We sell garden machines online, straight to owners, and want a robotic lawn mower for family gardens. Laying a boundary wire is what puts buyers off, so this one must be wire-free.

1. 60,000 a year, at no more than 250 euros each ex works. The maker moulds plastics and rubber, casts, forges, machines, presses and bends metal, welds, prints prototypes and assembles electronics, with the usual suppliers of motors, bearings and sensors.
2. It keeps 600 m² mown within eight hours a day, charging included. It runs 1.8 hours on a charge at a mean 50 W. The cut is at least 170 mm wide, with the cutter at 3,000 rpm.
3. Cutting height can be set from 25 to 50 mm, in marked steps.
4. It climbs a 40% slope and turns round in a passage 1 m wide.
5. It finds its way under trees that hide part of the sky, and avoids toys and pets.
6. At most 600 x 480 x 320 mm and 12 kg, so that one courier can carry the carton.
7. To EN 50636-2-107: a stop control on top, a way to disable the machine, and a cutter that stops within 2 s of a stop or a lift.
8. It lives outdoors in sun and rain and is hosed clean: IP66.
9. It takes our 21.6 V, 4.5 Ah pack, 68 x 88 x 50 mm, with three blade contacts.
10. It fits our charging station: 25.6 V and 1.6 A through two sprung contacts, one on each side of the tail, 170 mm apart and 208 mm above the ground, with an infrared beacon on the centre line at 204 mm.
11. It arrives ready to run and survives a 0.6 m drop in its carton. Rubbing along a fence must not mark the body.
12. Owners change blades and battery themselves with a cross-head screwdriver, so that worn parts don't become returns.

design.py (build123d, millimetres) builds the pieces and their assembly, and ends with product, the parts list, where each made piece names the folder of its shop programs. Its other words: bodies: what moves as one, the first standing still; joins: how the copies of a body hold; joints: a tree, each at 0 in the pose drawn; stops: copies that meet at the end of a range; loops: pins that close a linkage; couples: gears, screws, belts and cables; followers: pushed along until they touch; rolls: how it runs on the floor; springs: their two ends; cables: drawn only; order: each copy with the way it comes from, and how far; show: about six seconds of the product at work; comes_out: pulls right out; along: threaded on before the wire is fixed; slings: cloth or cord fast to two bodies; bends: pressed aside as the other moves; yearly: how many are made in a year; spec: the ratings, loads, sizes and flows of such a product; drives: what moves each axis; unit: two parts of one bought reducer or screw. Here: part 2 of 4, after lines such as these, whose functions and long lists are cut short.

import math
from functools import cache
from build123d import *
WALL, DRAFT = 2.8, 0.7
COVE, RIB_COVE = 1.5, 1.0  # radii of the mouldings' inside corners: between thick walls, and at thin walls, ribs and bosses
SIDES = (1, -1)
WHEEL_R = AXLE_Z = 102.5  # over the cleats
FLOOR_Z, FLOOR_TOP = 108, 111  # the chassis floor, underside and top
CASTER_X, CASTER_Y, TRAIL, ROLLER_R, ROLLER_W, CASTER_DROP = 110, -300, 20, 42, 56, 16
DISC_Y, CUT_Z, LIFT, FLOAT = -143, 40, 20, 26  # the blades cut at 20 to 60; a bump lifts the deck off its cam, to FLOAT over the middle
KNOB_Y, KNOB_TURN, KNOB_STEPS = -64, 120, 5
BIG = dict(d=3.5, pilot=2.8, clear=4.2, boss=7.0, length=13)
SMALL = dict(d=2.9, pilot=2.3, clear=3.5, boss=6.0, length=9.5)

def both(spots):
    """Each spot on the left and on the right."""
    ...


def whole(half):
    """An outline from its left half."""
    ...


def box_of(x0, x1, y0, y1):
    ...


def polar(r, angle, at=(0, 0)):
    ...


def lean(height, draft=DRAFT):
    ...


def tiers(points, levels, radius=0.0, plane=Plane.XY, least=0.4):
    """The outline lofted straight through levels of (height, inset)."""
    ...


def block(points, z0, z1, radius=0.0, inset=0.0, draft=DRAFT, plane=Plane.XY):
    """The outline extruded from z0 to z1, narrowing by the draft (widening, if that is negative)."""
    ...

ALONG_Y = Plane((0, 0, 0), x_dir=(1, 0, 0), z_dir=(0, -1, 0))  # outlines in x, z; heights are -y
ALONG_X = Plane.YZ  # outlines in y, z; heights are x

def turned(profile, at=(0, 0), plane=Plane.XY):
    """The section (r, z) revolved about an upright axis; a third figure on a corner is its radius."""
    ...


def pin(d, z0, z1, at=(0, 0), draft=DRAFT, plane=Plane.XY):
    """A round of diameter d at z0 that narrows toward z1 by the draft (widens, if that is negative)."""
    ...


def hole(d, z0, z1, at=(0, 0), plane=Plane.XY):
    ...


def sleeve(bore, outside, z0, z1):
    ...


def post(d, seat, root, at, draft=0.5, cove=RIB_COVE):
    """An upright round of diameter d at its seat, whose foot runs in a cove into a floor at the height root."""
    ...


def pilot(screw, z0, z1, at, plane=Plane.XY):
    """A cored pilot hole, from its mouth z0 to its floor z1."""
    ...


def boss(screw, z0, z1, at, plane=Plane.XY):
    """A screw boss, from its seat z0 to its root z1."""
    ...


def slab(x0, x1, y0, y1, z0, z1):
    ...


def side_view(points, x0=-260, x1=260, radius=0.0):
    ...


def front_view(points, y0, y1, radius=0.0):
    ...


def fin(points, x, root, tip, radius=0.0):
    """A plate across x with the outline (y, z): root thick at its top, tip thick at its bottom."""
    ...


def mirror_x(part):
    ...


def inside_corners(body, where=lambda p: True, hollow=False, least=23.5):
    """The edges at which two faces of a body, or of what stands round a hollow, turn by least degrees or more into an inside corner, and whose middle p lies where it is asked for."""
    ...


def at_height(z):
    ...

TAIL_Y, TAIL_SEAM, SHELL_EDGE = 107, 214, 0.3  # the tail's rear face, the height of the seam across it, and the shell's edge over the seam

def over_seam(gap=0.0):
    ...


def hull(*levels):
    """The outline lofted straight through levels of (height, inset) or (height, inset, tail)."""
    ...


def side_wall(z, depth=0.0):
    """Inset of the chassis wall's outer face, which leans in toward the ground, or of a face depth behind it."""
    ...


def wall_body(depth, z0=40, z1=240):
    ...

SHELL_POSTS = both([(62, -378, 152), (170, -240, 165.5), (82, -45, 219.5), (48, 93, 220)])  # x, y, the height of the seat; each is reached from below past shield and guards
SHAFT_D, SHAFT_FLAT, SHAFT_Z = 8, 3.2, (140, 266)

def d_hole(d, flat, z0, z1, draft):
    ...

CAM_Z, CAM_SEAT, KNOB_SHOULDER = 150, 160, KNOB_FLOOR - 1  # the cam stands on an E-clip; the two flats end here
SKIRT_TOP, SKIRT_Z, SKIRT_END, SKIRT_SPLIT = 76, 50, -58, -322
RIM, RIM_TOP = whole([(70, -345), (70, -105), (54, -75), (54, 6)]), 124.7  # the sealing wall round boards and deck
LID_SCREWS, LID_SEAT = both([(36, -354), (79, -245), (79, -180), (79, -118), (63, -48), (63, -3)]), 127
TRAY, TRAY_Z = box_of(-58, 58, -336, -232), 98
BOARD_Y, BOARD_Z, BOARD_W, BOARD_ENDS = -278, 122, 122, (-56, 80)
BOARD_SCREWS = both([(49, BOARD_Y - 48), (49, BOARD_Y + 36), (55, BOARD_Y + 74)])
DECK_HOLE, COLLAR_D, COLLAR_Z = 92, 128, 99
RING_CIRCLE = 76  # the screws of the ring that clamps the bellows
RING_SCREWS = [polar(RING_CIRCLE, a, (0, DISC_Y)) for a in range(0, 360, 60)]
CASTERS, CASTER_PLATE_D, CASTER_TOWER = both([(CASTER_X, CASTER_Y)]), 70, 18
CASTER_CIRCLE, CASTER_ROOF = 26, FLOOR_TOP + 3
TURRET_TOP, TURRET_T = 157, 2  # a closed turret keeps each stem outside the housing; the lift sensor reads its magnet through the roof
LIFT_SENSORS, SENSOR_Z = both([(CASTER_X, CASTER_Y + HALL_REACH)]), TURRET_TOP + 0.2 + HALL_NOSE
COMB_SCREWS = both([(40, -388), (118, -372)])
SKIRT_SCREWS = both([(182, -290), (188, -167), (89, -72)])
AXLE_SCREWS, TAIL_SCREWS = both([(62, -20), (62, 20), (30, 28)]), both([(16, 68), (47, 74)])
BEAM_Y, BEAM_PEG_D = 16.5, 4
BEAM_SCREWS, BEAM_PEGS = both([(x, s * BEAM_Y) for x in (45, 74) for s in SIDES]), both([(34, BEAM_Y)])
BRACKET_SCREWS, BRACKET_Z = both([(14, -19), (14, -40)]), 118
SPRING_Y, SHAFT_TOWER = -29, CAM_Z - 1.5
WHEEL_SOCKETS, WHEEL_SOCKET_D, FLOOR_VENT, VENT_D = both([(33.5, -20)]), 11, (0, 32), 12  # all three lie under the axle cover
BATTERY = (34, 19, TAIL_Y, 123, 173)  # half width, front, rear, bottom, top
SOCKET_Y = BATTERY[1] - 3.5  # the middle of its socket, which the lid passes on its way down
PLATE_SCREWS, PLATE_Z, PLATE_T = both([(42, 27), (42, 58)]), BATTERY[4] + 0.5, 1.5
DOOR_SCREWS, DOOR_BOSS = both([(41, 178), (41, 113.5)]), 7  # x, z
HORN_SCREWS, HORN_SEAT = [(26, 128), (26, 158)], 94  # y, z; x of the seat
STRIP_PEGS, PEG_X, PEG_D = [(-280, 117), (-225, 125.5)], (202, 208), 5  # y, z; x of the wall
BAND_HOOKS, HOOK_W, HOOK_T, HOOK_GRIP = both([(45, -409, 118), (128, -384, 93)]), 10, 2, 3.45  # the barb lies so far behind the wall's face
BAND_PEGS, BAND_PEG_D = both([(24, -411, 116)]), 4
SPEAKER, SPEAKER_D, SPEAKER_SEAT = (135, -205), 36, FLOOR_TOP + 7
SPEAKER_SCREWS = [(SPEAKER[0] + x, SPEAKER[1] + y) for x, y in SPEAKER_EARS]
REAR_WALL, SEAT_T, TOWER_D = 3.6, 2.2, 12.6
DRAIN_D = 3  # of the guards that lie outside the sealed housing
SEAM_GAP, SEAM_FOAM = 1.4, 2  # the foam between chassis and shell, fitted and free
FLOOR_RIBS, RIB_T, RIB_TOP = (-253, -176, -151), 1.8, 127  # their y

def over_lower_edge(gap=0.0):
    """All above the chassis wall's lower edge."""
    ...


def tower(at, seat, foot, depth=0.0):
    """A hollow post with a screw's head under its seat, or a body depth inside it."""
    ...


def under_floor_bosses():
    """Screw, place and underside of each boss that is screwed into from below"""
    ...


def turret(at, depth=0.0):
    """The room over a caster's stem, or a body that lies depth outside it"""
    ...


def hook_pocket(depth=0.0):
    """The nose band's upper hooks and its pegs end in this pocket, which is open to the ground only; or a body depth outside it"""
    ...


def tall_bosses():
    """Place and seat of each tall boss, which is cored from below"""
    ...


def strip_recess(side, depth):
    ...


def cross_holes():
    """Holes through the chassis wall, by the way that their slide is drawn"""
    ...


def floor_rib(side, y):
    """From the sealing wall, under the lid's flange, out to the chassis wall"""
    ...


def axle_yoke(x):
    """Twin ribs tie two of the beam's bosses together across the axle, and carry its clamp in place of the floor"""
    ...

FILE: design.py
def chassis_tub():
    """The chassis without the holes through its wall."""
    half, front, rear, bottom, top = BATTERY
    with BuildPart() as chassis:
        add(wall_body(0) & over_lower_edge())
        add(hull((FLOOR_TOP, side_wall(FLOOR_TOP, WALL + 0.2), TAIL_Y - REAR_WALL), (240, side_wall(240, WALL + 0.2), TAIL_Y - 2.2)), mode=Mode.SUBTRACT)
        add(hull((40, side_wall(FLOOR_Z, 2.3), 120), (FLOOR_Z, side_wall(FLOOR_Z, 3.1), 120)), mode=Mode.SUBTRACT)
        add(over_seam(SHELL_EDGE - SEAM_GAP), mode=Mode.SUBTRACT)
        # the collar round the deck's opening, the sealing wall, the ribs and the battery's rails, with round corners
        add(pin(COLLAR_D, FLOOR_Z, COLLAR_Z, (0, DISC_Y)) - pin(COLLAR_D - 4.4, COLLAR_Z, FLOOR_Z, (0, DISC_Y)))
        add(block(RIM, FLOOR_TOP, RIM_TOP, 10, -1.2) - block(RIM, FLOOR_TOP, RIM_TOP, 10, 1.2, -DRAFT))
        add([hook_pocket(2.2), *(floor_rib(s, y) for s in SIDES for y in FLOOR_RIBS)])
        add([block(box_of(x - 1.1, x + 1.1, front - 2, rear - 3), FLOOR_TOP, bottom) for x, _ in both([(23, 0)])])
        add([block(box_of(x - 1.3, x + 1.3, y - 8, y + 8), FLOOR_TOP, bottom + 14) for x, y in both([(half + 1.8, 41), (half + 1.8, 96.5)])])
        add(block(box_of(-18, 18, front - 2.6, front - 0.1), FLOOR_TOP, bottom + 14))
        fillet([edge for edge in inside_corners(chassis) if abs((edge % 0.5).Z) > 0.9], COVE + 0.5)
        fillet(inside_corners(chassis, at_height(FLOOR_TOP)), COVE)
        fillet(inside_corners(chassis, lambda p: at_height(FLOOR_Z)(p) and math.hypot(p.X, p.Y - DISC_Y) < COLLAR_D), RIB_COVE)
        fillet(inside_corners(chassis, at_height(FLOOR_Z)), COVE)
        add([strip_recess(s, 0.9) for s in SIDES], mode=Mode.SUBTRACT)
        # the sunk tray under the main board and the caster recesses
        add([tiers(TRAY, [(TRAY_Z, 6), (FLOOR_Z, -4)], 14), *(post(CASTER_PLATE_D + 5, CASTER_ROOF, FLOOR_TOP, at, 10, COVE) for at in CASTERS)])
        add([tiers(TRAY, [(TRAY_Z + 3, 7.2), (FLOOR_TOP, -2.8)], 14), *(pin(CASTER_PLATE_D + 1.2, FLOOR_Z, FLOOR_TOP, at, 3) for at in CASTERS)], mode=Mode.SUBTRACT)
        fillet(inside_corners(chassis, lambda p: abs(p.X) < TRAY[2][0] + 5 and TRAY[0][1] - 5 < p.Y < TRAY[2][1] + 5 and p.Z < FLOOR_Z + 1), COVE)
        # the bosses
        add([post(screw["boss"], z + screw["length"] + 0.5, z + FLOOR_TOP - FLOOR_Z, at) for screw, at, z in under_floor_bosses()])
        add([axle_yoke(x) for x, y in BEAM_SCREWS if y > 0])
        add([*(turret(at, TURRET_T) for at in CASTERS), *(pin(BEAM_PEG_D, FLOOR_Z, FLOOR_Z - 3.5, at, 2) for at in BEAM_PEGS)])
        add([post(BIG["boss"], LID_SEAT, FLOOR_TOP, at) for at in LID_SCREWS] + [post(SMALL["boss"], BRACKET_Z, FLOOR_TOP, at) for at in BRACKET_SCREWS])
        add([boss(SMALL, BOARD_Z, TRAY_Z + 2, at) if at[1] < TRAY[2][1] else post(SMALL["boss"], BOARD_Z, FLOOR_TOP, at) for at in BOARD_SCREWS])
        add([post(7.4, seat, CASTER_ROOF if at in LIFT_SENSORS else FLOOR_TOP, at, DRAFT) for at, seat in tall_bosses()])
        add([post(TOWER_D, at[2], FLOOR_TOP, at, DRAFT) for at in SHELL_POSTS] + [post(SMALL["boss"], SPEAKER_SEAT, FLOOR_TOP, at) for at in SPEAKER_SCREWS])
        add([post(13, SHAFT_TOWER, FLOOR_TOP, (0, KNOB_Y), 1), pin(7.6, FLOOR_TOP, FLOOR_TOP + 4, (0, SPRING_Y), 3)])
        add([boss(SMALL, -TAIL_Y - DOOR_BOSS, -TAIL_Y + 1, at, ALONG_Y) for at in DOOR_SCREWS] + [boss(BIG, s * HORN_SEAT, s * 78, at, ALONG_X) - wall_body(1.5) for at in HORN_SCREWS for s in SIDES])
        # holes
        add([pilot(screw, z - 0.1, z + screw["length"] - 1.5, at) for screw, at, z in under_floor_bosses()], mode=Mode.SUBTRACT)
        add([pilot(BIG, LID_SEAT, FLOOR_TOP, at) for at in LID_SCREWS] + [pilot(SMALL, BOARD_Z, TRAY_Z + 6 if at[1] < TRAY[2][1] else FLOOR_TOP, at) for at in BOARD_SCREWS] + [pilot(SMALL, BRACKET_Z, FLOOR_Z + 1.4, at) for at in BRACKET_SCREWS], mode=Mode.SUBTRACT)
        add([h for at, seat in tall_bosses() for h in (pilot(SMALL, seat, seat - 9.5, at), pin(4, seat - 11.5, FLOOR_Z - 0.1, at, -DRAFT))], mode=Mode.SUBTRACT)
        add([h for at in SHELL_POSTS for h in (tower(at, at[2], FLOOR_TOP - 1, SEAT_T), hole(BIG["clear"], at[2] - 3, at[2] + 1, at))], mode=Mode.SUBTRACT)
        add([pin(SHAFT_D + 0.25, SHAFT_Z[0], SHAFT_TOWER, (0, KNOB_Y), -0.3), pin(8.6, SHAFT_Z[0] - 2.5, FLOOR_Z - 0.1, (0, KNOB_Y), -1), pin(3.5, FLOOR_TOP + 4, FLOOR_TOP, (0, SPRING_Y), 3)], mode=Mode.SUBTRACT)
        add([hole(DECK_HOLE, FLOOR_Z, FLOOR_TOP, (0, DISC_Y)), hole(VENT_D, FLOOR_Z, FLOOR_TOP, FLOOR_VENT), *(hole(WHEEL_SOCKET_D, FLOOR_Z, FLOOR_TOP, at) for at in WHEEL_SOCKETS), hook_pocket(), *map(turret, CASTERS)], mode=Mode.SUBTRACT)
        add([hole(4.5, FLOOR_Z, FLOOR_TOP, polar(6.2 * ring, k * 60 / max(ring, 1), SPEAKER)) for ring in range(3) for k in range(max(6 * ring, 1))] + [pilot(SMALL, SPEAKER_SEAT, FLOOR_Z + 1.8, at) for at in SPEAKER_SCREWS], mode=Mode.SUBTRACT)
    return chassis.part


def make_chassis():
    with BuildPart() as chassis:
        add(chassis_tub())
        add([h for holes in cross_holes().values() for h in holes], mode=Mode.SUBTRACT)
    return chassis.part


def make_seam_foam():
    """Tape round the shell's edge, drawn at its free height"""
    return (wall_body(0.7, 100, 235) - wall_body(2.7, 99, 236)) & (over_seam(SHELL_EDGE - SEAM_FOAM) - over_seam(SHELL_EDGE))


# ---------------------------------------------------------------- inner lid
LID_TOP, LID_WALL = [(-350, 160), (-215, 214)], 2.2
LID_GROMMETS, LID_GROMMET_D, LEAD_CIRCLE = [(0, -203), (-26, -24), (26, -24)], 20, 6
# The chassis' leads are plugged in through the lid's open holes; then a slit grommet is closed round them, with a hole for each: grommet, angle, the lead's diameter
LEADS = {"speaker": (0, 42, 2), "right lift": (0, 218, 2), "left lift": (0, 322, 2),
         "satellite": (1, 20, 3), "right battery": (1, 90, 3.5), "right charge": (1, 180, 2.5), "docking": (1, 250, 2), "thermistor": (1, 315, 1.5), "left charge": (2, 0, 2.5), "left battery": (2, 90, 3.5), "radio": (2, 160, 3)}
# The shell's leads end in one plug, which goes into a socket in the lid: each lead's angle in it, and its diameter
SHELL_SOCKET, SHELL_PLUG_H = (32, -200), 16
SHELL_LEADS = {"left lamp": (0, 3), "keypad": (70, 3), "key": (130, 2), "right lamp": (180, 3), "right rain": (228, 1.2), "camera": (270, 3.5), "left rain": (312, 1.2)}
VENT, DECK_STOPS = (-38, -200), [DISC_Y + 4 + s * 22 for s in SIDES]  # y of the two ribs that end the deck's float
SEAL_Z = LID_SEAT - 3


def lid_body(depth):
    (y0, z0), (y1, z1) = LID_TOP
    with BuildPart() as body:
        add(block(RIM, SEAL_Z - 3 - depth, 220, 14, 1.8 + depth, 1))
        add(side_view([(y0, 110), (y0, z0 - depth * 1.08), (y1 + depth * 0.2, z1 - depth), (20, z1 - depth), (20, 110)]), mode=Mode.INTERSECT)
        roof = [edge for edge in body.edges() if edge.bounding_box().min.Z > z0 - LID_WALL]
        fillet([edge for edge in roof if abs(edge.center().Y - y1) > 1], COVE + LID_WALL - depth)
    return body.part


def make_inner_lid():
    top = LID_TOP[1][1]
    with BuildPart() as lid:
        add(lid_body(0))
        add([tiers(RIM, [(SEAL_Z - 3, -4), (LID_SEAT, -4.2), (LID_SEAT + 2.5, -4.1)], 10), *(pin(10, LID_SEAT, LID_SEAT + 2.5, at, 1) for at in LID_SCREWS)])
        fillet(inside_corners(lid, at_height(LID_SEAT + 2.5)), COVE)
        add([pin(11, LID_SEAT, LID_SEAT + 2.5, (x - math.copysign(4, x), y) if y > -350 else (x, y + 4), 1) for x, y in LID_SCREWS])
        add([lid_body(LID_WALL), block(RIM, SEAL_Z - 3, LID_SEAT, 10, -1.8) - block(RIM, SEAL_Z - 3, LID_SEAT, 10, 1.8, -DRAFT)], mode=Mode.SUBTRACT)
        add([pin(19, top - 1, top + 4.5, (0, KNOB_Y), 1), pin(13, top - 1, CAM_TOP + 0.5, (0, KNOB_Y), 1)])
        add([block(box_of(-68, 68, y - 1, y + 1), top - 1, CUP_TOP + FLOAT) & lid_body(1) for y in DECK_STOPS])
        fillet(inside_corners(lid, lambda p: p.Z > CUP_TOP + FLOAT + 1), RIB_COVE)
        add([hole(14, top + 0.5, top + 5, (0, KNOB_Y)), pin(SHAFT_D + 0.25, CAM_TOP, top + 1, (0, KNOB_Y), -0.5), hole(VENT_D, top - 5, top + 1, VENT)], mode=Mode.SUBTRACT)
        add([hole(LID_GROMMET_D, top - 5, top + 1, at) for at in [*LID_GROMMETS, SHELL_SOCKET]] + [hole(BIG["clear"], LID_SEAT, LID_SEAT + 3, at) for at in LID_SCREWS], mode=Mode.SUBTRACT)
    return lid.part


def make_lid_seal():
    with BuildPart() as seal:
        add(block(RIM, SEAL_Z, LID_SEAT, 10, -1.5, 0))
        add(block(RIM, SEAL_Z, LID_SEAT, 10, 1.5, 0), mode=Mode.SUBTRACT)
    return seal.part


# ---------------------------------------------------------------- nose band, front comb, skirts and strips
BAND = whole([(77, 127), (88, 116), (115, 110), (140, 106), (165, 105), (186, 108), (206, 113), (206, 77.5), (99, 77.5), (74, 101.5)])
BROW = whole([(76, 125.5), (86, 115.5), (96, 92), (88, 92), (72, 107)])
BAND_END = [(-430, 70), (-345, 70), (-327, 80), (-315, 103), (-313, 130), (-430, 130)]
COMB_FINS, FIN_PITCH, FIN_Z, COMB_BACK = 10, 20, 57, -364
CORNER_RIBS = (118, 133, 148)
SKIRT_WALL = 2.5


def band_body(depth):
    return hull((74, -1.3 + depth), (102, -2.6 + depth), (116, -3.2 + depth), (130, -1.9 + depth))


def band_back(shift=0.0):
    return hull((74, 1.3 + shift), (102, shift), (116, shift - 0.4), (131, shift - 0.6))


def hook(x, y, z):
    """A cantilever that reaches through the chassis wall, with a barb behind it"""
    x0, x1 = x - HOOK_W / 2, x + HOOK_W / 2
    layer = lambda near, far: wall_body(near, 80, 130) - wall_body(far, 79, 131)
    arm = block(box_of(x0, x1, z, z + HOOK_T), 9 - y, -14 - y, draft=0.6, plane=ALONG_Y) & layer(-2.2, 7)
    barb = block(box_of(x0 + 0.5, x1 - 0.5, z + 0.5, z + HOOK_T + 0.7), 9 - y, -14 - y, draft=0.6, plane=ALONG_Y) & hull((z - 1, side_wall(z, HOOK_GRIP)), (z + 4, side_wall(z, HOOK_GRIP))) - hull((z, side_wall(z, 12)), (z + HOOK_T + 1, side_wall(z, HOOK_GRIP + 0.5)))
    return [arm, barb & wall_body(0, 80, 130) - wall_body(6.9, 79, 131)]


def make_nose_band():
    with BuildPart() as band:
        add(band_body(0))
        add([band_body(-rise) & block(BROW, 430, 380, 1, inset, 0, ALONG_Y) for rise, inset in ((1, 0), (2.2, 1.8))])  # the brow rises in two steps
        add([band_back(), *(band_back(-1.3) & front_view(box_of(x0, x1, 111, 122), -430, -380, 2) for x0, x1 in ((-71, -52), (-38, 38), (52, 71)))], mode=Mode.SUBTRACT)  # hollow behind the brow
        add(block(BAND, 430, 300, 2, draft=-0.6, inset=0.3, plane=ALONG_Y) & side_view(BAND_END, radius=3), mode=Mode.INTERSECT)
        for at in BAND_HOOKS:
            add(hook(*at))
        add([hole(BAND_PEG_D, 3.5 - y, -y - 4, (x, z), ALONG_Y) for x, y, z in BAND_PEGS])  # they carry the band
    return band.part


def skirt_body(depth):
    """The lower guard, tucked in toward the ground and arched at the nose, or a body depth inside it."""
    top = side_wall(SKIRT_TOP)
    arch = [Wire.make_polygon([(x, y, z) for x, z in whole([(a + depth * 0.5, high + depth * 1.1), (b + depth * 1.3, SKIRT_Z - 10)])]) for y, a, b, high in ((-420, 70, 122, 93), (-350, 66, 98, 68))]
    return hull((SKIRT_Z + depth, 12 + depth * 0.5), (SKIRT_Z + 8 + depth * 0.4, 6 + depth), (SKIRT_TOP, top + depth), (FLOOR_Z + depth, side_wall(FLOOR_Z) + depth)) - Solid.make_loft(arch, ruled=True)


def skirt_opening(spots, inset):
    """The room inside the guard's bottom flange."""
    return hull((40, inset), (120, inset)).cut(*(pin(17, 39, 121, at, 0) for at in spots))


def screw_towers(spots, foot):
    """Posts that rise from foot to the chassis floor."""
    return [tower(at, FLOOR_Z, foot + 1) for at in spots]


def screw_wells(spots, foot):
    """The hollows of those posts, which the screws enter from below."""
    return [h for at in spots for h in (tower(at, FLOOR_Z, foot - 3, SEAT_T), hole(BIG["clear"], FLOOR_Z - 3, FLOOR_Z + 1, at))]


def make_front_comb():
    fins = []
    for k in range(COMB_FINS):
        x = (k - (COMB_FINS - 1) / 2) * FIN_PITCH
        y = -406 + 8 * (x / 90) ** 2
        fins.append(fin([(y, 94), (y + 2, 69), (y + 8, FIN_Z), (COMB_BACK - 6, FIN_Z), (COMB_BACK - 1, 66), (COMB_BACK - 1, 94)], x, 3.3, 2.4))
    ribs = [fin(box_of(-400, -340, SKIRT_Z - 3, 58), x, 3.1, 2.6) & hull((44, 8.5), (60, 6.5)) - hull((43, 17), (61, 16.5)) for x, _ in both([(x, 0) for x in CORNER_RIBS])]
    with BuildPart() as comb:
        add(skirt_body(0))
        add(fins + ribs)
        add([skirt_body(SKIRT_WALL), over_lower_edge(-0.3), slab(-260, 260, SKIRT_SPLIT - 0.2, 130, 30, 130)], mode=Mode.SUBTRACT)
        add(skirt_opening(COMB_SCREWS, 17) - block(box_of(-96, 96, -420, COMB_BACK), 30, 130, 4, draft=0), mode=Mode.SUBTRACT)
        add([post & skirt_body(1) for post in screw_towers(COMB_SCREWS, SKIRT_Z)])
        add(screw_wells(COMB_SCREWS, SKIRT_Z) + [hole(8, 60, FLOOR_Z, at) for at in SHELL_POSTS[:2]], mode=Mode.SUBTRACT)  # with a way for the driver to the shell's front screws
    return comb.part


@cache
def make_side_skirt_left():
    spots = [at for at in SKIRT_SCREWS if at[0] > 0]
    with BuildPart() as skirt:
        add(skirt_body(0) & block(box_of(40, 260, SKIRT_SPLIT + 0.2, SKIRT_END), 30, SKIRT_TOP - 0.3, draft=0))
        add([skirt_body(SKIRT_WALL), skirt_opening(spots, 17)], mode=Mode.SUBTRACT)
        add(screw_towers(spots, SKIRT_Z))
        add(screw_wells(spots, SKIRT_Z), mode=Mode.SUBTRACT)
    return skirt.part


def make_side_skirt_right():
    return mirror_x(make_side_skirt_left())


def behind_wall(z):
    """An upright body just inside the chassis wall at that height."""
    return hull((z - 1, side_wall(z, WALL + 0.4)), (z + 40, side_wall(z, WALL + 0.4)))


@cache
def make_side_strip_left():
    (y0, z0), (y1, z1) = STRIP_PEGS
    along = lambda y, rise: (y, z0 + (y - y0) * (z1 - z0) / (y1 - y0) + rise)
    outline = [along(-303, -5), along(-205, -5), along(-200, 5), along(-300, 5)]
    with BuildPart() as strip:
        add(block(outline, 195, 215, 3.5, -0.7, 4, ALONG_X) & wall_body(-4.5))
        add(wall_body(0.85), mode=Mode.SUBTRACT)
        for (y, z), x in zip(STRIP_PEGS, PEG_X):  # pegs with a barb on top, which are tight in their holes and seal them
            barb = side_view(box_of(y - 1.5, y + 1.5, z, z + PEG_D), x - 8, x - 2) & pin(PEG_D - 1, x - 7.5, x - 2, (y, z), -20, ALONG_X) & behind_wall(z)
            add([hole(PEG_D + 0.4, x + 1, x - 7.5, (y, z), ALONG_X), barb])
    return strip.part


def make_side_strip_right():
    return mirror_x(make_side_strip_left())


# ---------------------------------------------------------------- the tail
SIDE_PANEL = [(101, 126), (101, 210), (89, 220), (6, 207), (-3, 190), (-14, 150), (6, 112), (44, 112)]  # y, z
HORN_FOOT = 118  # it stands clear of the turning hub's ribs
HORN, HORN_X = [(8, HORN_FOOT), (40, HORN_FOOT), (46, 171), (12, 171)], 107
CHARGE_FROM, CHARGE_TO, CHARGE_W, CHARGE_T, CHARGE_LEG = (93, 19, 203.5), (76.5, 81, 213), 7, 0.8, 6.5
LEDGE_T, CHARGE_FOOT = 2.2, 3.9  # the legs are folded under the ledge
DOOR, DOOR_DEPTH, GASKET_T = box_of(-47, 47, 108, 184), 12, 1.6
GASKET, GASKET_FREE, GASKET_CORNER = box_of(-38.5, 38.5, -29, 29), 2.3, 5
TAIL_WINDOW, TAIL_PANE = box_of(-47, 47, 189, 229), box_of(-40.5, 40.5, 199, 224)
REAR_FINS, REAR_PITCH, REAR_BAR = 7, 31.5, (50, 88, 82)  # count, pitch; front, rear and top of the bar
COVER, COVER_Z = whole([(95, -32), (81, 27), (44, 31), (40, 46)]), 76
ANTENNA_PLATE, SOCKET_SCREWS = whole([(16, SOCKET_Y - 5), (22, 17), (48, 17), (48, 66), (36, 72), (36, 98)]), both([(9, SOCKET_Y)])
NECK_D, NECK_FLAT, NECK_GROOVE = 18, FLOOR_Z - AXLE_Z, (70, 73, 14)  # the flat on top bears on the chassis floor
BEAM_SEAT, BEAM_TOP, BEAM_T = (41, 80), FLOOR_Z - 0.8, 3  # x of each seat's ends; the beam stands off the floor, so that its screws clamp the axles


def charge_plane():
    """The charging strip lies on this plane, along its x."""
    a, b = Vector(CHARGE_FROM), Vector(CHARGE_TO)
    return Plane((a + b) / 2, x_dir=b - a, z_dir=(b - a).cross(Vector(0, a.Z - b.Z, b.Y - a.Y)))


def charge_length():
    return round((Vector(CHARGE_TO) - Vector(CHARGE_FROM)).length)


def charge_skew():
    """The strip's legs run straight across the mower: so many degrees off square."""
    return round(math.degrees(math.asin(-charge_plane().x_dir.X)), 1)


def charge_slots():
    """The strip's legs pass through these."""
    sections = [channel(charge_length() / 2 + play, CHARGE_LEG, CHARGE_T, CHARGE_T, charge_skew()) for play in (0.25, -0.25)]
    section = [p[:2] for p in sections[0][:4]] + sections[1][4:]
    return front_view(section, -CHARGE_W / 2 - 0.2, CHARGE_W / 2 + 0.2).moved(charge_plane().location)


@cache
def make_side_panel_left():
    half, top = charge_length() / 2, charge_plane()
    ledge = box_of(-half - 3, half + 3, -5.5, 5.5)
    raised = block(ledge, -CHARGE_T, -10, 2, draft=-20, plane=top)
    with BuildPart() as panel:
        add([slab(55, 105, -20, 105, 105, 230) & wall_body(-3.4), raised])
        fillet(inside_corners(panel, lambda p: p.X > 60), RIB_COVE)  # round the ledge's root
        add(block(SIDE_PANEL, 55, 105, 3, -0.3, 1, ALONG_X) + raised, mode=Mode.INTERSECT)
        add(block([(96, 132), (96, 196), (8, 184), (50, 177), (50, 119)], 55, 105, 3, 0, -1, ALONG_X) - wall_body(-2.4), mode=Mode.SUBTRACT)  # the sunk field for the rating label
        add(block(HORN, 78, HORN_X, 5, -0.5, 1.5, ALONG_X))
        fillet(inside_corners(panel, lambda p: p.Z < 172 and p.Y < 47), RIB_COVE)  # round the horn's root
        add([wall_body(-0.1), block(HORN, 70, HORN_SEAT, 5, 1.8, 1.5, ALONG_X), block(ledge, -CHARGE_T - LEDGE_T, -11, 2.5, 1.3, -20, top)], mode=Mode.SUBTRACT)
        fillet(inside_corners(panel, lambda p: at_height(-CHARGE_T - LEDGE_T)(top.to_local_coords(p)) and p.Z > 190), RIB_COVE)
        add(block(HORN, HORN_X + 0.1, HORN_SEAT + 2.2, 5, 2.4, 1.5, ALONG_X), mode=Mode.SUBTRACT)
        add([block([(y - 0.9, HORN_FOOT + 1.5), (y + 0.9, HORN_FOOT + 1.5), (y + 5.9, 169.5), (y + 4.1, 169.5)], HORN_SEAT + 2, HORN_X - 1, plane=ALONG_X) for y in (15.5, 31.5)])
        fillet(inside_corners(panel, lambda p: HORN_SEAT - 0.1 < p.X < HORN_X - 2 and p.Z < 172), RIB_COVE * 0.8)
        add([hole(BIG["clear"], 85, 100, at, ALONG_X) for at in HORN_SCREWS], mode=Mode.SUBTRACT)
        add(charge_slots(), mode=Mode.SUBTRACT)
    return panel.part


def make_side_panel_right():
    return mirror_x(make_side_panel_left())


def channel(half, leg, t, radius, skew=0.0):
    """The section of a strip bent to a U: its back at z = 0 from -half to half, its legs downward, both leaning toward +x by skew."""
    left, right = (polar(leg, skew - 90, (x, 0)) for x in (-half, half))
    inner = [(s * (half - t * math.tan(math.radians(45 - s * skew / 2))), -t, radius) for s in SIDES]
    return [left, (-half, 0, radius + t), (half, 0, radius + t), right, polar(-t, skew, right), *inner, polar(t, skew, left)]


def make_charging_strip():
    half, t, under, slant, r = charge_length() / 2, CHARGE_T, -CHARGE_T - LEDGE_T, math.radians(charge_skew()), 0.4
    outer = lambda s, z: s * half - z * math.tan(slant)
    inner = lambda s, z: outer(s, z) - s * t / math.cos(slant)
    toe = lambda s: outer(s, under - t) - s * CHARGE_FOOT
    end = lambda s: [(outer(s, 0), 0, 2 * t), (outer(s, under - t), under - t, r + t), (toe(s), under - t), (toe(s), under), (inner(s, under), under, r), (inner(s, -t), -t, t)]
    with BuildPart() as strip:
        add(front_view(end(1) + end(-1)[::-1], -CHARGE_W / 2, CHARGE_W / 2))
    return strip.part


def door_body(depth):
    """Heights run back from the tail's face."""
    with BuildPart() as body:
        add(tiers(DOOR, [(-TAIL_Y - 0.4 + depth, depth), (-TAIL_Y - DOOR_DEPTH + 2.5 + depth * 0.4, depth + 0.4), (-TAIL_Y - DOOR_DEPTH + depth, depth * 0.6 + 2.9)], 4, ALONG_Y))
        for x, z in DOOR_SCREWS:  # a step at each corner takes the screw's head
            corner = box_of(*sorted((x - math.copysign(5, x), x * 1.4)), *sorted((z - math.copysign(5, z - 140), z + math.copysign(12, z - 140))))
            add(block(corner, -TAIL_Y - DOOR_BOSS - 2 + depth, -TAIL_Y - 20, 3, -depth, -3, ALONG_Y), mode=Mode.SUBTRACT)
        add(tiers(box_of(-29, 29, 161, 172), [(-TAIL_Y - DOOR_DEPTH + 3 + depth, 1 - depth), (-TAIL_Y - 14, -depth)], 2, ALONG_Y), mode=Mode.SUBTRACT)  # finger grip
    return body.part


def make_battery_door():
    face, frame = -TAIL_Y - DOOR_DEPTH, box_of(-36.8, 36.8, 120.2, 175.8)
    with BuildPart() as ribs:
        add(block(frame, -TAIL_Y - GASKET_T, face + 1, 3, -0.9, -0.7, ALONG_Y) - block(frame, -TAIL_Y, face + 2, 3, 0.9, 0.7, ALONG_Y))  # presses the gasket
        add([block(box_of(x - 0.7, x + 0.7, 120, 176), -TAIL_Y - GASKET_T, face + 1, draft=-0.7, plane=ALONG_Y) for x in (-24, 24)])  # hold the pack in its socket
        add(block(frame, face + 2, face + 0.5, 3, -3, 0, ALONG_Y))
        fillet(inside_corners(ribs), RIB_COVE)
    with BuildPart() as door:
        add(door_body(0))
        add(door_body(2), mode=Mode.SUBTRACT)
        fillet(inside_corners(door, lambda p: abs(p.Y + face + 2) < 0.01 and abs(p.X) < 30 and 150 < p.Z < 175), RIB_COVE)  # round the finger grip
        add([tiers(box_of(x - 3, x + 3, 114, 155), [(face + 0.1, 0), (face - 1.4, 1.4)], 2, ALONG_Y) for x in range(-24, 25, 12)])
        add(ribs.part & door_body(1))
        add([hole(SMALL["clear"], -TAIL_Y - 5, face, at, ALONG_Y) for at in DOOR_SCREWS], mode=Mode.SUBTRACT)
        add([pin(SMALL["boss"] + 0.6, -TAIL_Y, -TAIL_Y - DOOR_BOSS, at, 1, ALONG_Y) for at in DOOR_SCREWS], mode=Mode.SUBTRACT)
    return door.part


def make_door_gasket():
    """A foam sheet that seals the opening and presses on the pack, drawn at its free thickness"""
    with BuildPart() as gasket:
        add(block(GASKET, 0, GASKET_FREE, GASKET_CORNER, draft=0))
    return gasket.part


def make_tail_frame():
    with BuildPart() as frame:
        add(tiers(TAIL_WINDOW, [(-TAIL_Y - 0.05, 0), (-TAIL_Y - 2, 0.1), (-TAIL_Y - 3.6, 1.6)], 5, ALONG_Y))
        add(block(TAIL_PANE, -TAIL_Y, -TAIL_Y - 4, 3, 0, -1, ALONG_Y), mode=Mode.SUBTRACT)
    return frame.part


def make_tail_window():
    with BuildPart() as pane:
        add(block(TAIL_PANE, -TAIL_Y - 0.05, -TAIL_Y - 2.4, 3, 0.45, -1, ALONG_Y))
    return pane.part


def make_antenna_plate():
    """Holds the pack down and is the satellite antenna's ground plane"""
    with BuildPart() as plate:
        add(block(ANTENNA_PLATE, 0, PLATE_T, 3, draft=0))
        with Locations(*PLATE_SCREWS, *SOCKET_SCREWS):
            Hole(SMALL["clear"] / 2)
    return plate.part


def cover_body(depth):
    return tiers(COVER, [(COVER_Z + depth, 12 + depth * 0.4), (COVER_Z + 4 + depth * 0.7, 5 + depth * 0.7), (COVER_Z + 12 + depth * 0.3, 1 + depth), (FLOOR_Z + depth, depth)], 6, least=0.4 + depth * 0.45)


def neck_notch(side):
    return block(box_of(side * 75, side * 120, -NECK_D / 2 - 0.3, NECK_D / 2 + 0.3), AXLE_Z - NECK_D / 2 - 0.4, FLOOR_Z + 2, draft=-3)


def vee(wall):
    """The section (y, z) of the square V that an axle lies in, or of a face that lies wall outside it."""
    apex, wide, low = AXLE_Z - (NECK_D / 2 + wall) * math.sqrt(2), NECK_D / 2 + 0.4 + wall, AXLE_Z - NECK_D / 2 - 0.5 - wall
    return whole([(low - apex, low), (wide, apex + wide), (wide + 0.5, BEAM_TOP)])


def beam_seat(side, wall):
    return side_view(vee(wall)) & block(box_of(side * BEAM_SEAT[0], side * BEAM_SEAT[1], -30, 30), BEAM_TOP, 85, draft=3)


def beam_holes():
    (x, y), right = BEAM_PEGS
    r = BEAM_PEG_D / 2 + 0.1
    return [*(pin(d, BEAM_TOP - BEAM_T, BEAM_TOP, at, -3) for d, at in [(2 * r, right), *((BIG["clear"], at) for at in BEAM_SCREWS)]), block(box_of(x - r - 0.8, x + r + 0.8, y - r, y + r), BEAM_TOP - BEAM_T, BEAM_TOP, r - 0.1, draft=-3)]


def make_axle_beam():
    """It holds both axles in line, each in a V and with its flat pressed to the floor"""
    (g0, g1, groove), inner, near = NECK_GROOVE, BEAM_SEAT[0] + 3, NECK_D / 2 + 0.9
    with BuildPart() as beam:
        add([beam_seat(s, BEAM_T) for s in SIDES])
        add([block(box_of(-inner, inner, near + 0.1, near + BEAM_T + 0.2), BEAM_TOP, 98.5, draft=2), block(box_of(-inner, inner, near + 1, BEAM_Y + 4.4), BEAM_TOP, BEAM_TOP - BEAM_T, draft=3)])
        add([block(box_of(x - 3.9, x + 3.9, *sorted((math.copysign(near + 0.5, y), y + math.copysign(4.4, y)))), BEAM_TOP, BEAM_TOP - BEAM_T, 3, draft=3) for x, y in BEAM_SCREWS])
        add([beam_seat(s, 0) for s in SIDES] + beam_holes(), mode=Mode.SUBTRACT)
        add([block(box_of(s * (g0 + 0.05), s * (g1 - 0.05), -9, 9), 92, AXLE_Z - groove / 2 - 0.3, draft=2) & beam_seat(s, 1) for s in SIDES])  # a tongue in each axle's groove
    return beam.part


def make_axle_cover():
    with BuildPart() as cover:
        add(cover_body(0))
        add(cover_body(WALL), mode=Mode.SUBTRACT)
        fillet(inside_corners(cover), WALL / 2)
        add([post(TOWER_D, FLOOR_Z, COVER_Z + WALL, at, DRAFT) & cover_body(1) for at in AXLE_SCREWS])
        add(screw_wells(AXLE_SCREWS, COVER_Z) + [hole(DRAIN_D, COVER_Z, COVER_Z + WALL)], mode=Mode.SUBTRACT)  # with a drain
        add([neck_notch(s) for s in SIDES], mode=Mode.SUBTRACT)
        add([fin([(-24, 82), (-14, COVER_Z - 4), (28, COVER_Z - 4), (38, 82)], x, 2.8, 2.4) - cover_body(1) for x, _ in both([(20, 0)])])
        fillet(inside_corners(cover, at_height(COVER_Z)), RIB_COVE)
    return cover.part


def make_rear_comb():
    front, rear, top = REAR_BAR
    end = (REAR_FINS - 1) / 2 * REAR_PITCH
    spots = [(k - (REAR_FINS - 1) / 2) * REAR_PITCH for k in range(1, REAR_FINS - 1)]
    with BuildPart() as comb:
        add(block(box_of(-end, end, front, rear), top, top - 3, draft=1))
        add(block(box_of(-end, end, rear - 2.6, rear), top - 2, top - 8, inset=0.1, draft=1))
        add([block(box_of(-end, end, y - 1.2, y + 1.2), top - 1, top + 12) for y in (64, 78)])  # webs that carry a knock on the outer fins
        add([fin([(front + 2, top - 1), (front + 8, 58), (front + 16, 51), (rear - 8, 51), (rear - 0.5, 62), (rear - 0.5, top - 1)], x, 3, 2.2, 0) for x in spots])
        for x, _ in both([(end, 0)]):  # the cheek plates stand over the bar too
            add(fin([(front - 1, top), (front + 3, 62), (front + 16, 52), (rear - 4, 52), (rear + 1, top)], x, 3.2, 2.4))
            add(fin([(front - 1, top), (front + 8, 99), (rear - 3, 99), (rear + 1, top)], x, 2.6, 3.2))
        add(screw_towers(TAIL_SCREWS, top - 2))
        add(screw_wells(TAIL_SCREWS, top + 1), mode=Mode.SUBTRACT)
    return comb.part


# ---------------------------------------------------------------- lift linkage
ARM_L, ARM_PIVOT_Y, ARM_Z = 88, -12, (142, 172)
ARM_X, ARM_T, EYE_R, LIFT_PIN_D = 25, 4, 6.5, 5
PIN_PLAY = 0.05  # off the pins, which run in reamed eyes and are tight in the motor cup: this play tilts the deck by less than 0.3 degrees
ARM_SWING, ARM_FLOAT = (round(math.degrees(math.asin(rise / ARM_L)), 2) for rise in (LIFT, FLOAT))
CHEEK_X, BRACKET_T = ARM_X - 0.4, 1.5
CAM_R, CAM_WALL, CAM_TOP, CAM_LAND = 22, 3.6, 196, 20
CAM_RISE = LIFT * (ARM_PIVOT_Y - KNOB_Y) / ARM_L
FOLLOWER_X, FOLLOWER_L = 17, 16

BAR_W, BAR_H, BAR_WALL = 11, 12, 2.5  # each arm's cross bar is a closed box: it carries the cam's lift from the follower's side to the other
DECK_SPRING = dict(wire=1, outer=10.4, coils=8, free=34, fitted=ARM_Z[0] - BAR_H / 2 - FLOOR_TOP)


def lift_arm(stock=0.0):
    """Its pivot is the origin; the deck's eye lies at -y. stock is left in the eyes for the reamer."""
    follower, bar = KNOB_Y - ARM_PIVOT_Y, SPRING_Y - ARM_PIVOT_Y
    with BuildPart() as arm:
        for s in SIDES:
            add(tiers(box_of(s * ARM_X, s * (ARM_X + ARM_T), -ARM_L - 9, 9), [(-EYE_R, 0.1), (0, 0), (EYE_R, 0.1)]))
        with BuildSketch(Plane.YZ):
            with Locations((-ARM_L / 2, 0)):
                SlotCenterToCenter(ARM_L, 2 * EYE_R - 0.2)
        extrude(amount=40, both=True, mode=Mode.INTERSECT)
        add([pin(10, s * (ARM_X + 1), s * (FOLLOWER_X + FOLLOWER_L), (follower, 0), 1, ALONG_X) for s in SIDES])
        add([block(box_of(-ARM_X - 1, ARM_X + 1, bar - BAR_W / 2, bar + BAR_W / 2), 0, s * BAR_H / 2, draft=1) for s in SIDES])
        add([pin(7.6, s * BAR_H / 2, s * (BAR_H / 2 + 3), (0, bar), 3) for s in SIDES])
        add([pin(4, s * (BAR_H / 2 + 3), s * BAR_H / 2, (0, bar), 3) for s in SIDES], mode=Mode.SUBTRACT)
        add([h for s in SIDES for h in arm_holes(s, stock)], mode=Mode.SUBTRACT)
    return arm.part


def make_lift_arm():
    return lift_arm()


def arm_holes(side, stock):
    """The two eyes, the follower's seat, and the cross bar's hollow as far as the wall over the spring."""
    bar = SPRING_Y - ARM_PIVOT_Y
    hollow = block(box_of(bar - BAR_W / 2, bar + BAR_W / 2, -BAR_H / 2, BAR_H / 2), side * BAR_WALL / 2, side * 60, BAR_WALL + COVE, BAR_WALL + lean(ARM_X), -DRAFT, ALONG_X)
    return [hollow, *(hole(LIFT_PIN_D - less, side * (ARM_X - 1), side * 60, (y, 0), ALONG_X) for y, less in ((0, stock), (-ARM_L, stock), (KNOB_Y - ARM_PIVOT_Y, 0.05)))]


BRACKET_BASE = (-46, -3)
CHEEK = [(BRACKET_BASE[0], 0), (BRACKET_BASE[0], 6), (ARM_PIVOT_Y - 8, 12), (ARM_PIVOT_Y - 8, ARM_Z[1] - BRACKET_Z + 8), (BRACKET_BASE[1], ARM_Z[1] - BRACKET_Z + 8), (BRACKET_BASE[1], 0)]  # y, height
BRACKET_WINDOW = 12


def make_lift_bracket():
    with BuildPart() as bracket:
        add(front_view([(p[0], -p[1], *p[2:]) for p in channel(CHEEK_X, CHEEK[3][1] + 1, BRACKET_T, BRACKET_T)], -50, 10))
        add(side_view([(y, z - (z == 0), *([3] if z > 6 else [])) for y, z in CHEEK], -40, 40), mode=Mode.INTERSECT)
        add([hole(LIFT_PIN_D, -40, 40, (ARM_PIVOT_Y, z - BRACKET_Z), ALONG_X) for z in ARM_Z], mode=Mode.SUBTRACT)
        add([hole(SMALL["clear"], -1, 2, at) for at in BRACKET_SCREWS] + [hole(BRACKET_WINDOW, -1, 2, (0, SPRING_Y))], mode=Mode.SUBTRACT)
    return bracket.part


def make_height_cam():
    """A ramp with a level land for each 10 mm; the follower rests on its +x side."""
    step, middle = 2 * KNOB_TURN / (KNOB_STEPS - 1), ARM_Z[1] - LIFT_PIN_D / 2
    ramp = []
    for k in range(KNOB_STEPS):
        angle, z = -KNOB_TURN + k * step, middle + CAM_RISE * (2 * k / (KNOB_STEPS - 1) - 1)
        ramp += [(angle - CAM_LAND / 2, z), (angle + CAM_LAND / 2, z)] + [(angle + step / 2, z + CAM_RISE / (KNOB_STEPS - 1))] * (k < KNOB_STEPS - 1)
    (first, low), (last, high) = ramp[0], ramp[-1]
    ramp = [(first - 8, CAM_Z + 2), (first - 5, low), *ramp[1:-1], (last + 5, high), (last + 10, CAM_Z + 2)]

    def radial(angle, z):
        return Wire.make_polygon([(*polar(r, angle), h) for r, h in ((12, CAM_Z + 1), (28, CAM_Z + 1), (28, z), (12, z))])

    with BuildPart() as cam:
        add(Solid.make_loft([radial(*station) for station in ramp], ruled=True))
        add(turned([(CAM_R - CAM_WALL, CAM_Z), (CAM_R, CAM_Z), (CAM_R - 0.55, 195), (CAM_R - CAM_WALL + 0.55, 195)]), mode=Mode.INTERSECT)
        add([pin(2 * (CAM_R + COVE) + 1, CAM_Z, CAM_Z + 3, draft=2), pin(14.4, CAM_Z, CAM_TOP, draft=0.55)])
        fillet(inside_corners(cam, at_height(CAM_Z + 3)), COVE)
        add([d_hole(SHAFT_D + 0.1, SHAFT_FLAT + 0.05, CAM_Z, CAM_SEAT - 0.2, -0.55), pin(SHAFT_D + 0.35, CAM_SEAT - 0.2, CAM_TOP, draft=-0.55)], mode=Mode.SUBTRACT)
    return cam.part


# ---------------------------------------------------------------- cutting deck, about the disc's axis
MOUNT_D, MOUNT_Z, MOUNT_FINS = 90, 71, [a + s * 10 for a in range(0, 360, 60) for s in SIDES]  # the motor's die-cast mount, and the angles of its fins
CUP_D, CUP_Z, CUP_FLOOR, CUP_TOP = 76, MOUNT_Z + 3, 3, 181
CUP_PIN_Y = ARM_PIVOT_Y - ARM_L - DISC_Y
CUTTER_D, CUTTER_L, CUTTER_SCREWS = 52, 58, [polar(19, a) for a in (30, 150, 270)]
SHIELD_SCREWS, MOUNT_SCREWS = ([polar(33, a + 120 * k) for k in range(3)] for a in (90, 30))
SHIELD_Z, SHIELD_T = 62, 2.5
SHIELD = whole([(42, -100, 12), (66, -83, 25), (184, -83, 6), (184, -44, 10), (170, -16, 16), (126, 8, 30), (84, 44, 30), (72, 96, 12)])
WING, WING_DEPTH = [(136, -80, 8), (181, -80, 8), (181, -44, 10), (168, -19, 16), (124, 5, 30), (104, 21, 3), (128, -20, 60)], 19
BLADE_SPOT = (11, 0)  # the small hole
DISC_R, DISC_T, DISC_SEAT, HUB_BOLTS = 78, 2.5, 54.5, [polar(14, a) for a in (90, 210, 330)]
BLADES, BLADE_CIRCLE, BLADE_L, BLADE_W, BLADE_T, BLADE_EYE, BLADE_HOLE, BLADE_BEVEL = 5, 68.5, 36, 18, 0.6, 10, 5.7, 15
BLADE_ANGLES = [-90 + k * 360 / BLADES for k in range(BLADES)]
PAD_Z = CUT_Z + 1  # the blades have 0.4 of end play under their pads
HUB_D, HUB_FLANGE, HUB_NECK, HUB_FOOT, HUB_TOP, HUB_SPIGOT, HUB_BORE, SET_SCREW_Z = 38, 6, 18, 49.5, 68.5, 12, 8, 64.5
SHIELD_COLLAR, SHIELD_OPENING, BELLOWS_T = 92, 74.4, 0.9
LOWER_LIP, UPPER_LIP, LIP_T = 39.4, 70, 1.2  # the bellows' lips: radii of their edges, thickness
BEAD_FOOT, BEAD_CREST, BEAD_MARGIN, BEAD_FREE, BEAD_FITTED = 1.5, 0.5, 0.2, 1.7, 1  # the sealing bead on each lip: widths, distance from the edge, heights
RING_SHELF, RING_RIB_T, RING_DEPTH = FLOOR_Z - BEAD_FITTED - LIP_T, 2, 7  # a rib keeps the bellows' ring flat between its screws
CORD, CORD_DEPTH, MOTOR_RING, CUP_RING = 1.5, 1.15, 46, 56  # O-rings under the motor and under the cup, and the depth of their grooves


def mount_holes():
    return [pin(d, MOUNT_Z, CUP_Z, at, -3) for d, at in [(22.2, (0, 0)), *((4.5, at) for at in CUTTER_SCREWS), *((BIG["clear"], at) for at in SHIELD_SCREWS + MOUNT_SCREWS)]]


def make_motor_mount():
    """The cutter motor stands on it, and its fins give the motor's heat to the disc's draught"""
    with BuildPart() as mount:
        add(pin(MOUNT_D, MOUNT_Z, CUP_Z, draft=3) & block(box_of(-MOUNT_D, MOUNT_D / 2 - 0.7, -MOUNT_D, MOUNT_D), MOUNT_Z, CUP_Z, draft=3))  # with a flat for the gate
        add([block(box_of(HUB_D / 2 + 1, SHIELD_OPENING / 2 - 0.8, -1.25, 1.25), MOUNT_Z, SHIELD_Z + 0.5, draft=2.5).rotate(Axis.Z, a) for a in MOUNT_FINS])
        add([sleeve(bore - 0.4, bore + 2 * CORD + 0.8, CUP_Z - CORD_DEPTH, CUP_Z) for bore in (MOTOR_RING, CUP_RING)], mode=Mode.SUBTRACT)
        add([sleeve(2 * LOWER_LIP - 0.2, 2 * LOWER_LIP + 4, MOUNT_Z, MOUNT_Z + BEAD_FITTED), *mount_holes()], mode=Mode.SUBTRACT)  # the groove takes the bellows' bead
    return mount.part


def make_motor_cup():
    """It hangs on the lift arms and carries the motor's mount"""
    r, floor = CUP_D / 2, CUP_Z + CUP_FLOOR
    flare = lean(CUP_TOP - CUP_Z)
    ear = [(24, ARM_Z[0] - 8), (CUP_PIN_Y + EYE_R - 0.6, ARM_Z[0] - 7), (CUP_PIN_Y + EYE_R, CUP_TOP), (24, CUP_TOP)]
    with BuildPart() as cup:
        add(pin(CUP_D, CUP_Z, CUP_TOP, draft=-DRAFT))
        add([fin(ear, s * (CHEEK_X - 2), 4, 3) for s in SIDES])
        fillet(inside_corners(cup, lambda p: p.Z > ARM_Z[0]), COVE)
        add(turned([(0, floor), (r - 2.5, floor, COVE), (r - 2.5 + flare, CUP_TOP), (0, CUP_TOP)]), mode=Mode.SUBTRACT)
        add([post(8.6, CUP_Z + 13.5, floor, at) & hole(CUP_D - 1, CUP_Z, CUP_TOP) for at in SHIELD_SCREWS + MOUNT_SCREWS])
        add([pilot(BIG, CUP_Z, CUP_Z + 11.5, at) for at in SHIELD_SCREWS + MOUNT_SCREWS] + [hole(CUTTER_D + 0.6, CUP_Z, floor)], mode=Mode.SUBTRACT)
        add([h for s in SIDES for h in ear_holes(s)] + [cup_notch()], mode=Mode.SUBTRACT)
    return cup.part


def ear_holes(side):
    return [hole(LIFT_PIN_D - PIN_PLAY - 0.08, side * (CHEEK_X - 5), side * 60, (CUP_PIN_Y, z), ALONG_X) for z in ARM_Z]


def cup_notch():
    """The motor's lead leaves here."""
    return front_view([(-6, CUP_TOP - 30, 5), (6, CUP_TOP - 30, 5), (9, CUP_TOP + 1), (-9, CUP_TOP + 1)], -60, -30)


def wing(side, depth):
    points = [(side * p[0], *p[1:]) for p in WING]
    low = SHIELD_Z - WING_DEPTH + depth
    return tiers(points, [(low, 4.6 + depth * 0.3), (low + 1.5, 2.4 + depth * 0.6), (low + 5, 0.8 + depth), (SHIELD_Z + depth + 0.1, depth)])


def make_deck_shield():
    r, top, land, seat = SHIELD_COLLAR / 2, SHIELD_Z + SHIELD_T, LOWER_LIP - 0.3, MOUNT_Z - LIP_T
    with BuildPart() as shield:
        add(block(SHIELD, SHIELD_Z, top, draft=0))
        add([wing(s, 0) for s in SIDES] + [pin(SHIELD_COLLAR, top, seat), pin(2 * land, seat, MOUNT_Z)])  # the step round the land clamps the bellows' lower lip
        add([block(box_of(*sorted((s * 66, s * 130)), y - 0.9, y + 0.9), top - 1, top + 9) for s in SIDES for y in (-66, -30)])
        fillet(inside_corners(shield, lambda p: SHIELD_Z - 0.01 < p.Z < top + 0.01), RIB_COVE)
        add([wing(s, SHIELD_T) for s in SIDES], mode=Mode.SUBTRACT)
        add(turned([(0, SHIELD_Z), (r - 2.4, SHIELD_Z), (r - 2.6, seat - 2.3, RIB_COVE), (land - 1, seat - 2.3), (land - 1.2, MOUNT_Z - SHIELD_T), (0, MOUNT_Z - SHIELD_T)]), mode=Mode.SUBTRACT)
        add(shield_holes(), mode=Mode.SUBTRACT)
    return shield.part


def shield_holes():
    drains = [hole(DRAIN_D, SHIELD_Z - WING_DEPTH, SHIELD_Z - WING_DEPTH + SHIELD_T, at) for at in both([(168, -46)])]  # of the hollow wings
    layer = MOUNT_Z - SHIELD_T, MOUNT_Z
    opening = hole(SHIELD_OPENING, *layer).cut(*(hole(9.6, *layer, at) for at in SHIELD_SCREWS), *(hole(11, *layer, (x * 1.15, y * 1.15)) for x, y in SHIELD_SCREWS))  # for the mount's fins, between three lugs
    return drains + [opening, *(hole(BIG["clear"], *layer, at) for at in SHIELD_SCREWS)]


def bellows_line(shift):
    """The bellows' inner face, folded once between the motor's mount and the chassis' collar, or a face that lies shift outside it."""
    low, high = MOUNT_D / 2 + 0.3 + shift, COLLAR_D / 2 + shift
    return [(low, MOUNT_Z - LIP_T / 2), (low + 0.2, CUP_Z + 1), (low + 3.5, 90 - shift), (low + 7.5 - 2 * shift, 90 - shift), (high - 7.5 - 2 * shift, 76 - shift), (high - 3.5, 76 - shift), (high - 0.1, COLLAR_Z - 1), (high, RING_SHELF + LIP_T)]


def lip_bead(r, z):
    return turned([(r - BEAD_FOOT / 2, z), (r + BEAD_FOOT / 2, z), (r + BEAD_CREST / 2, z + BEAD_FREE), (r - BEAD_CREST / 2, z + BEAD_FREE)])


def make_bellows():
    """Of 50 Shore A. A beaded lip at each end is clamped; both beads are drawn at their free height"""
    waist, inset = MOUNT_D / 2 + 0.3 + BELLOWS_T, BEAD_MARGIN + BEAD_FOOT / 2
    with BuildPart() as bellows:
        add(turned(bellows_line(0) + bellows_line(BELLOWS_T)[::-1]))
        add(turned([(LOWER_LIP, MOUNT_Z - LIP_T), (waist, MOUNT_Z - LIP_T), (waist - 0.1, MOUNT_Z), (LOWER_LIP + BEAD_MARGIN, MOUNT_Z)]))
        add(sleeve(COLLAR_D + BELLOWS_T, 2 * UPPER_LIP, RING_SHELF, RING_SHELF + LIP_T))
        add([lip_bead(LOWER_LIP + inset, MOUNT_Z), lip_bead(UPPER_LIP - inset, RING_SHELF + LIP_T)])
    return bellows.part


def make_bellows_ring():
    """It presses the bead of the bellows' upper lip to the chassis floor"""
    bore, land, rim = COLLAR_D / 2 + BELLOWS_T + 0.4, UPPER_LIP + 0.6, RING_CIRCLE + 5
    rib = [(land, RING_SHELF - SEAT_T), (land + 0.1, FLOOR_Z - RING_DEPTH), (land + RING_RIB_T + 0.1, FLOOR_Z - RING_DEPTH), (land + RING_RIB_T + 0.3, FLOOR_Z - SEAT_T)]
    with BuildPart() as ring:
        add(turned([(bore + 0.1, RING_SHELF - SEAT_T), *rib, (rim - 0.1, FLOOR_Z - SEAT_T), (rim, FLOOR_Z), (land + 0.1, FLOOR_Z), (land, RING_SHELF), (bore, RING_SHELF)]))
        with PolarLocations(RING_CIRCLE, len(RING_SCREWS)):
            add(hole(SMALL["clear"], FLOOR_Z - SEAT_T, FLOOR_Z), mode=Mode.SUBTRACT)
    return ring.part


def disc_body(rise):
    """The disc's underside as a body, or the same face higher up."""
    floor, top, edge = 45.5 + rise, 54 + rise, DISC_R + 0.2 - rise
    with BuildPart() as body:
        add(turned([(0, 52 + rise), (23 + rise * 0.2, 52 + rise), (30 + rise * 0.3, 50 + rise), (37 + rise * 0.2, floor), (DISC_R - 5 - rise * 0.4, floor, 4 - rise), (DISC_R + 5 - rise * 0.4, floor + 6), (DISC_R + 5, top), (0, top)]))
        pad = turned([(0, PAD_Z + rise), (24 - rise * 0.4, PAD_Z + rise, *[COVE] * (rise > 0)), (36 - rise * 0.4, PAD_Z + 12 + rise), (0, PAD_Z + 12 + rise)], (DISC_R + 3, 0))
        add([pad.rotate(Axis.Z, angle) for angle in BLADE_ANGLES])  # a scalloped pad for each blade
        add(pin(2 * edge, top, PAD_Z - 1, draft=2), mode=Mode.INTERSECT)
        fillet(inside_corners(body, lambda p: math.hypot(p.X, p.Y) > DISC_R / 2), COVE)
        if rise:
            wall = max(body.faces().filter_by(GeomType.CONE), key=lambda face: face.bounding_box().diagonal)
            fillet([line for line in wall.edges() if line.bounding_box().max.Z < top - 1], DISC_T / 2)
    return body.part


def make_cutting_disc():
    with BuildPart() as disc:
        add(disc_body(0))
        add([pin(46, 52, DISC_SEAT, draft=3), turned([(0, 45), (7.8, 45), (8.8, 46), (9, 53), (0, 53)])])
        add(disc_body(DISC_T), mode=Mode.SUBTRACT)
        add([post(9.4, PAD_Z + 8, PAD_Z + DISC_T, polar(BLADE_CIRCLE, a), 1) for a in BLADE_ANGLES])
        fillet(inside_corners(disc, at_height(52)), RIB_COVE)
        add(disc_holes() + [pin(HUB_SPIGOT + 0.1, 47.5, 56, draft=-0.5), pin(3.5, 45, 45.6, draft=10)], mode=Mode.SUBTRACT)
    return disc.part


def disc_holes():
    return [hole(5, PAD_Z, PAD_Z + 8, polar(BLADE_CIRCLE, a)) for a in BLADE_ANGLES] + [hole(4.5, 50, DISC_SEAT, at) for at in HUB_BOLTS]


def make_disc_hub():
    top, r = DISC_SEAT + HUB_FLANGE, HUB_SPIGOT / 2
    with BuildPart() as hub:
        add(turned([(HUB_BORE / 2, HUB_FOOT), (r - 0.5, HUB_FOOT), (r, HUB_FOOT + 0.5), (r, DISC_SEAT), (HUB_D / 2, DISC_SEAT), (HUB_D / 2, top), (HUB_NECK / 2, top), (HUB_NECK / 2, HUB_TOP), (HUB_BORE / 2 + 0.4, HUB_TOP), (HUB_BORE / 2, HUB_TOP - 0.4)]))
        add([hole(4, DISC_SEAT, top, at) for at in HUB_BOLTS] + [hole(4, 0, 10, (0, SET_SCREW_Z), ALONG_X)], mode=Mode.SUBTRACT)  # M4
    return hub.part


def make_blade():
    """The pivot is the origin; both long edges are ground."""
    half, bevel = BLADE_W / 2, (BLADE_T - 0.05) / math.tan(math.radians(BLADE_BEVEL))
    with BuildPart() as blade:
        add(side_view([(-half, 0), (half, 0), (half, 0.05), (half - bevel, BLADE_T), (bevel - half, BLADE_T), (-half, 0.05)], -BLADE_EYE, BLADE_L - BLADE_EYE))
        add([hole(BLADE_HOLE, 0, 1), hole(3.5, 0, 1, BLADE_SPOT)], mode=Mode.SUBTRACT)
    return blade.part


# ---------------------------------------------------------------- casters, about the stem
ROD_D, ROD_BEND, ROD_SIDE, ROD_KNEE, ROD_TIP = 7.94, 12, 43, 91, -19.6  # 5/16 inch rod
ROLLER_FACE, ROLLER_GROOVES = 59, 18
BUSH_D, BUSH_Z, ROLLER_SEAT, ROLLER_TREAD = 10, (FLOOR_Z - 1, 133), 19, 3  # the roller's end play leaves its nylon room to swell in the wet
ROD_TOP, MAGNET_D, MAGNET_T = BUSH_Z[1] + CASTER_DROP, 10, 2  # the lift sensor sees 32 mT on the ground, 5 after 9 mm of drop and 2 at its end


def rod_corners():
    return [(0, 0, ROD_TOP), (0, 0, ROD_KNEE), (ROD_SIDE, 0, ROD_KNEE), (ROD_SIDE, TRAIL, ROLLER_R), (ROD_TIP, TRAIL, ROLLER_R)]


def make_caster_rod():
    with BuildPart() as rod:
        with BuildLine() as path:
            FilletPolyline(*rod_corners(), radius=ROD_BEND)
        with BuildSketch(Plane.XY.offset(ROD_TOP)):
            Circle(ROD_D / 2)
        sweep(path=path.wire())
        tapped = [(0, 0), (2, 0), (2, 10.5), (1.65, 10.5), (1.65, 14), (0, 15)]  # M4 in both ends
        add([turned([(r, ROD_TOP - z) for r, z in tapped]), turned([(r, ROD_TIP + z) for r, z in tapped], (TRAIL, ROLLER_R), ALONG_X)], mode=Mode.SUBTRACT)
    return rod.part


def caster_plate(stock=0.0):
    """Both bushes sit in one reamed bore; stock is left on it."""
    r, top, seat = CASTER_TOWER / 2, BUSH_Z[1] - 1, BUSH_D / 2 - stock
    with BuildPart() as plate:
        add(turned([(seat, FLOOR_Z), (CASTER_PLATE_D / 2, FLOOR_Z), (CASTER_PLATE_D / 2 - 0.1, FLOOR_TOP), (r, FLOOR_TOP), (r - 0.4, top), (seat, top), *[(seat - stock / 2, 120)] * (stock > 0)]))
        add([hole(BIG["clear"], FLOOR_Z, FLOOR_TOP, polar(CASTER_CIRCLE, a)) for a in range(30, 360, 60)], mode=Mode.SUBTRACT)
    return plate.part


def make_caster_plate():
    return caster_plate()


def roller_half_body(depth):
    end, waist = ROLLER_W / 2 - depth, ROLLER_R - depth
    with BuildPart() as body:
        with BuildSketch(Plane.XZ):
            with BuildLine():
                Spline((waist, -depth), (waist - 2.4, 15), (waist - 10 + depth * 0.7, end), tangents=[(-0.02, 1), (-1, 0.8)])
                Polyline((waist - 10 + depth * 0.7, end), (0, end), (0, -depth), (waist, -depth))
            make_face()
        revolve(axis=Axis.Z)
    return body.part


def roller_core():
    return roller_half_body(ROLLER_TREAD) + pin(ROLLER_FACE, ROLLER_W / 2 - 4, ROLLER_W / 2) & hole(2 * ROLLER_R, 0, ROLLER_W)


def make_roller_tread():
    with BuildPart() as tread:
        add(roller_half_body(0))
        with PolarLocations(0, ROLLER_GROOVES, 10):
            add(block(box_of(34.5, 45, -0.7, 0.7), -1, ROLLER_W / 2 + 1, draft=-0.7) - roller_half_body(0.9), mode=Mode.SUBTRACT)
        add(roller_core(), mode=Mode.SUBTRACT)
    return tread.part
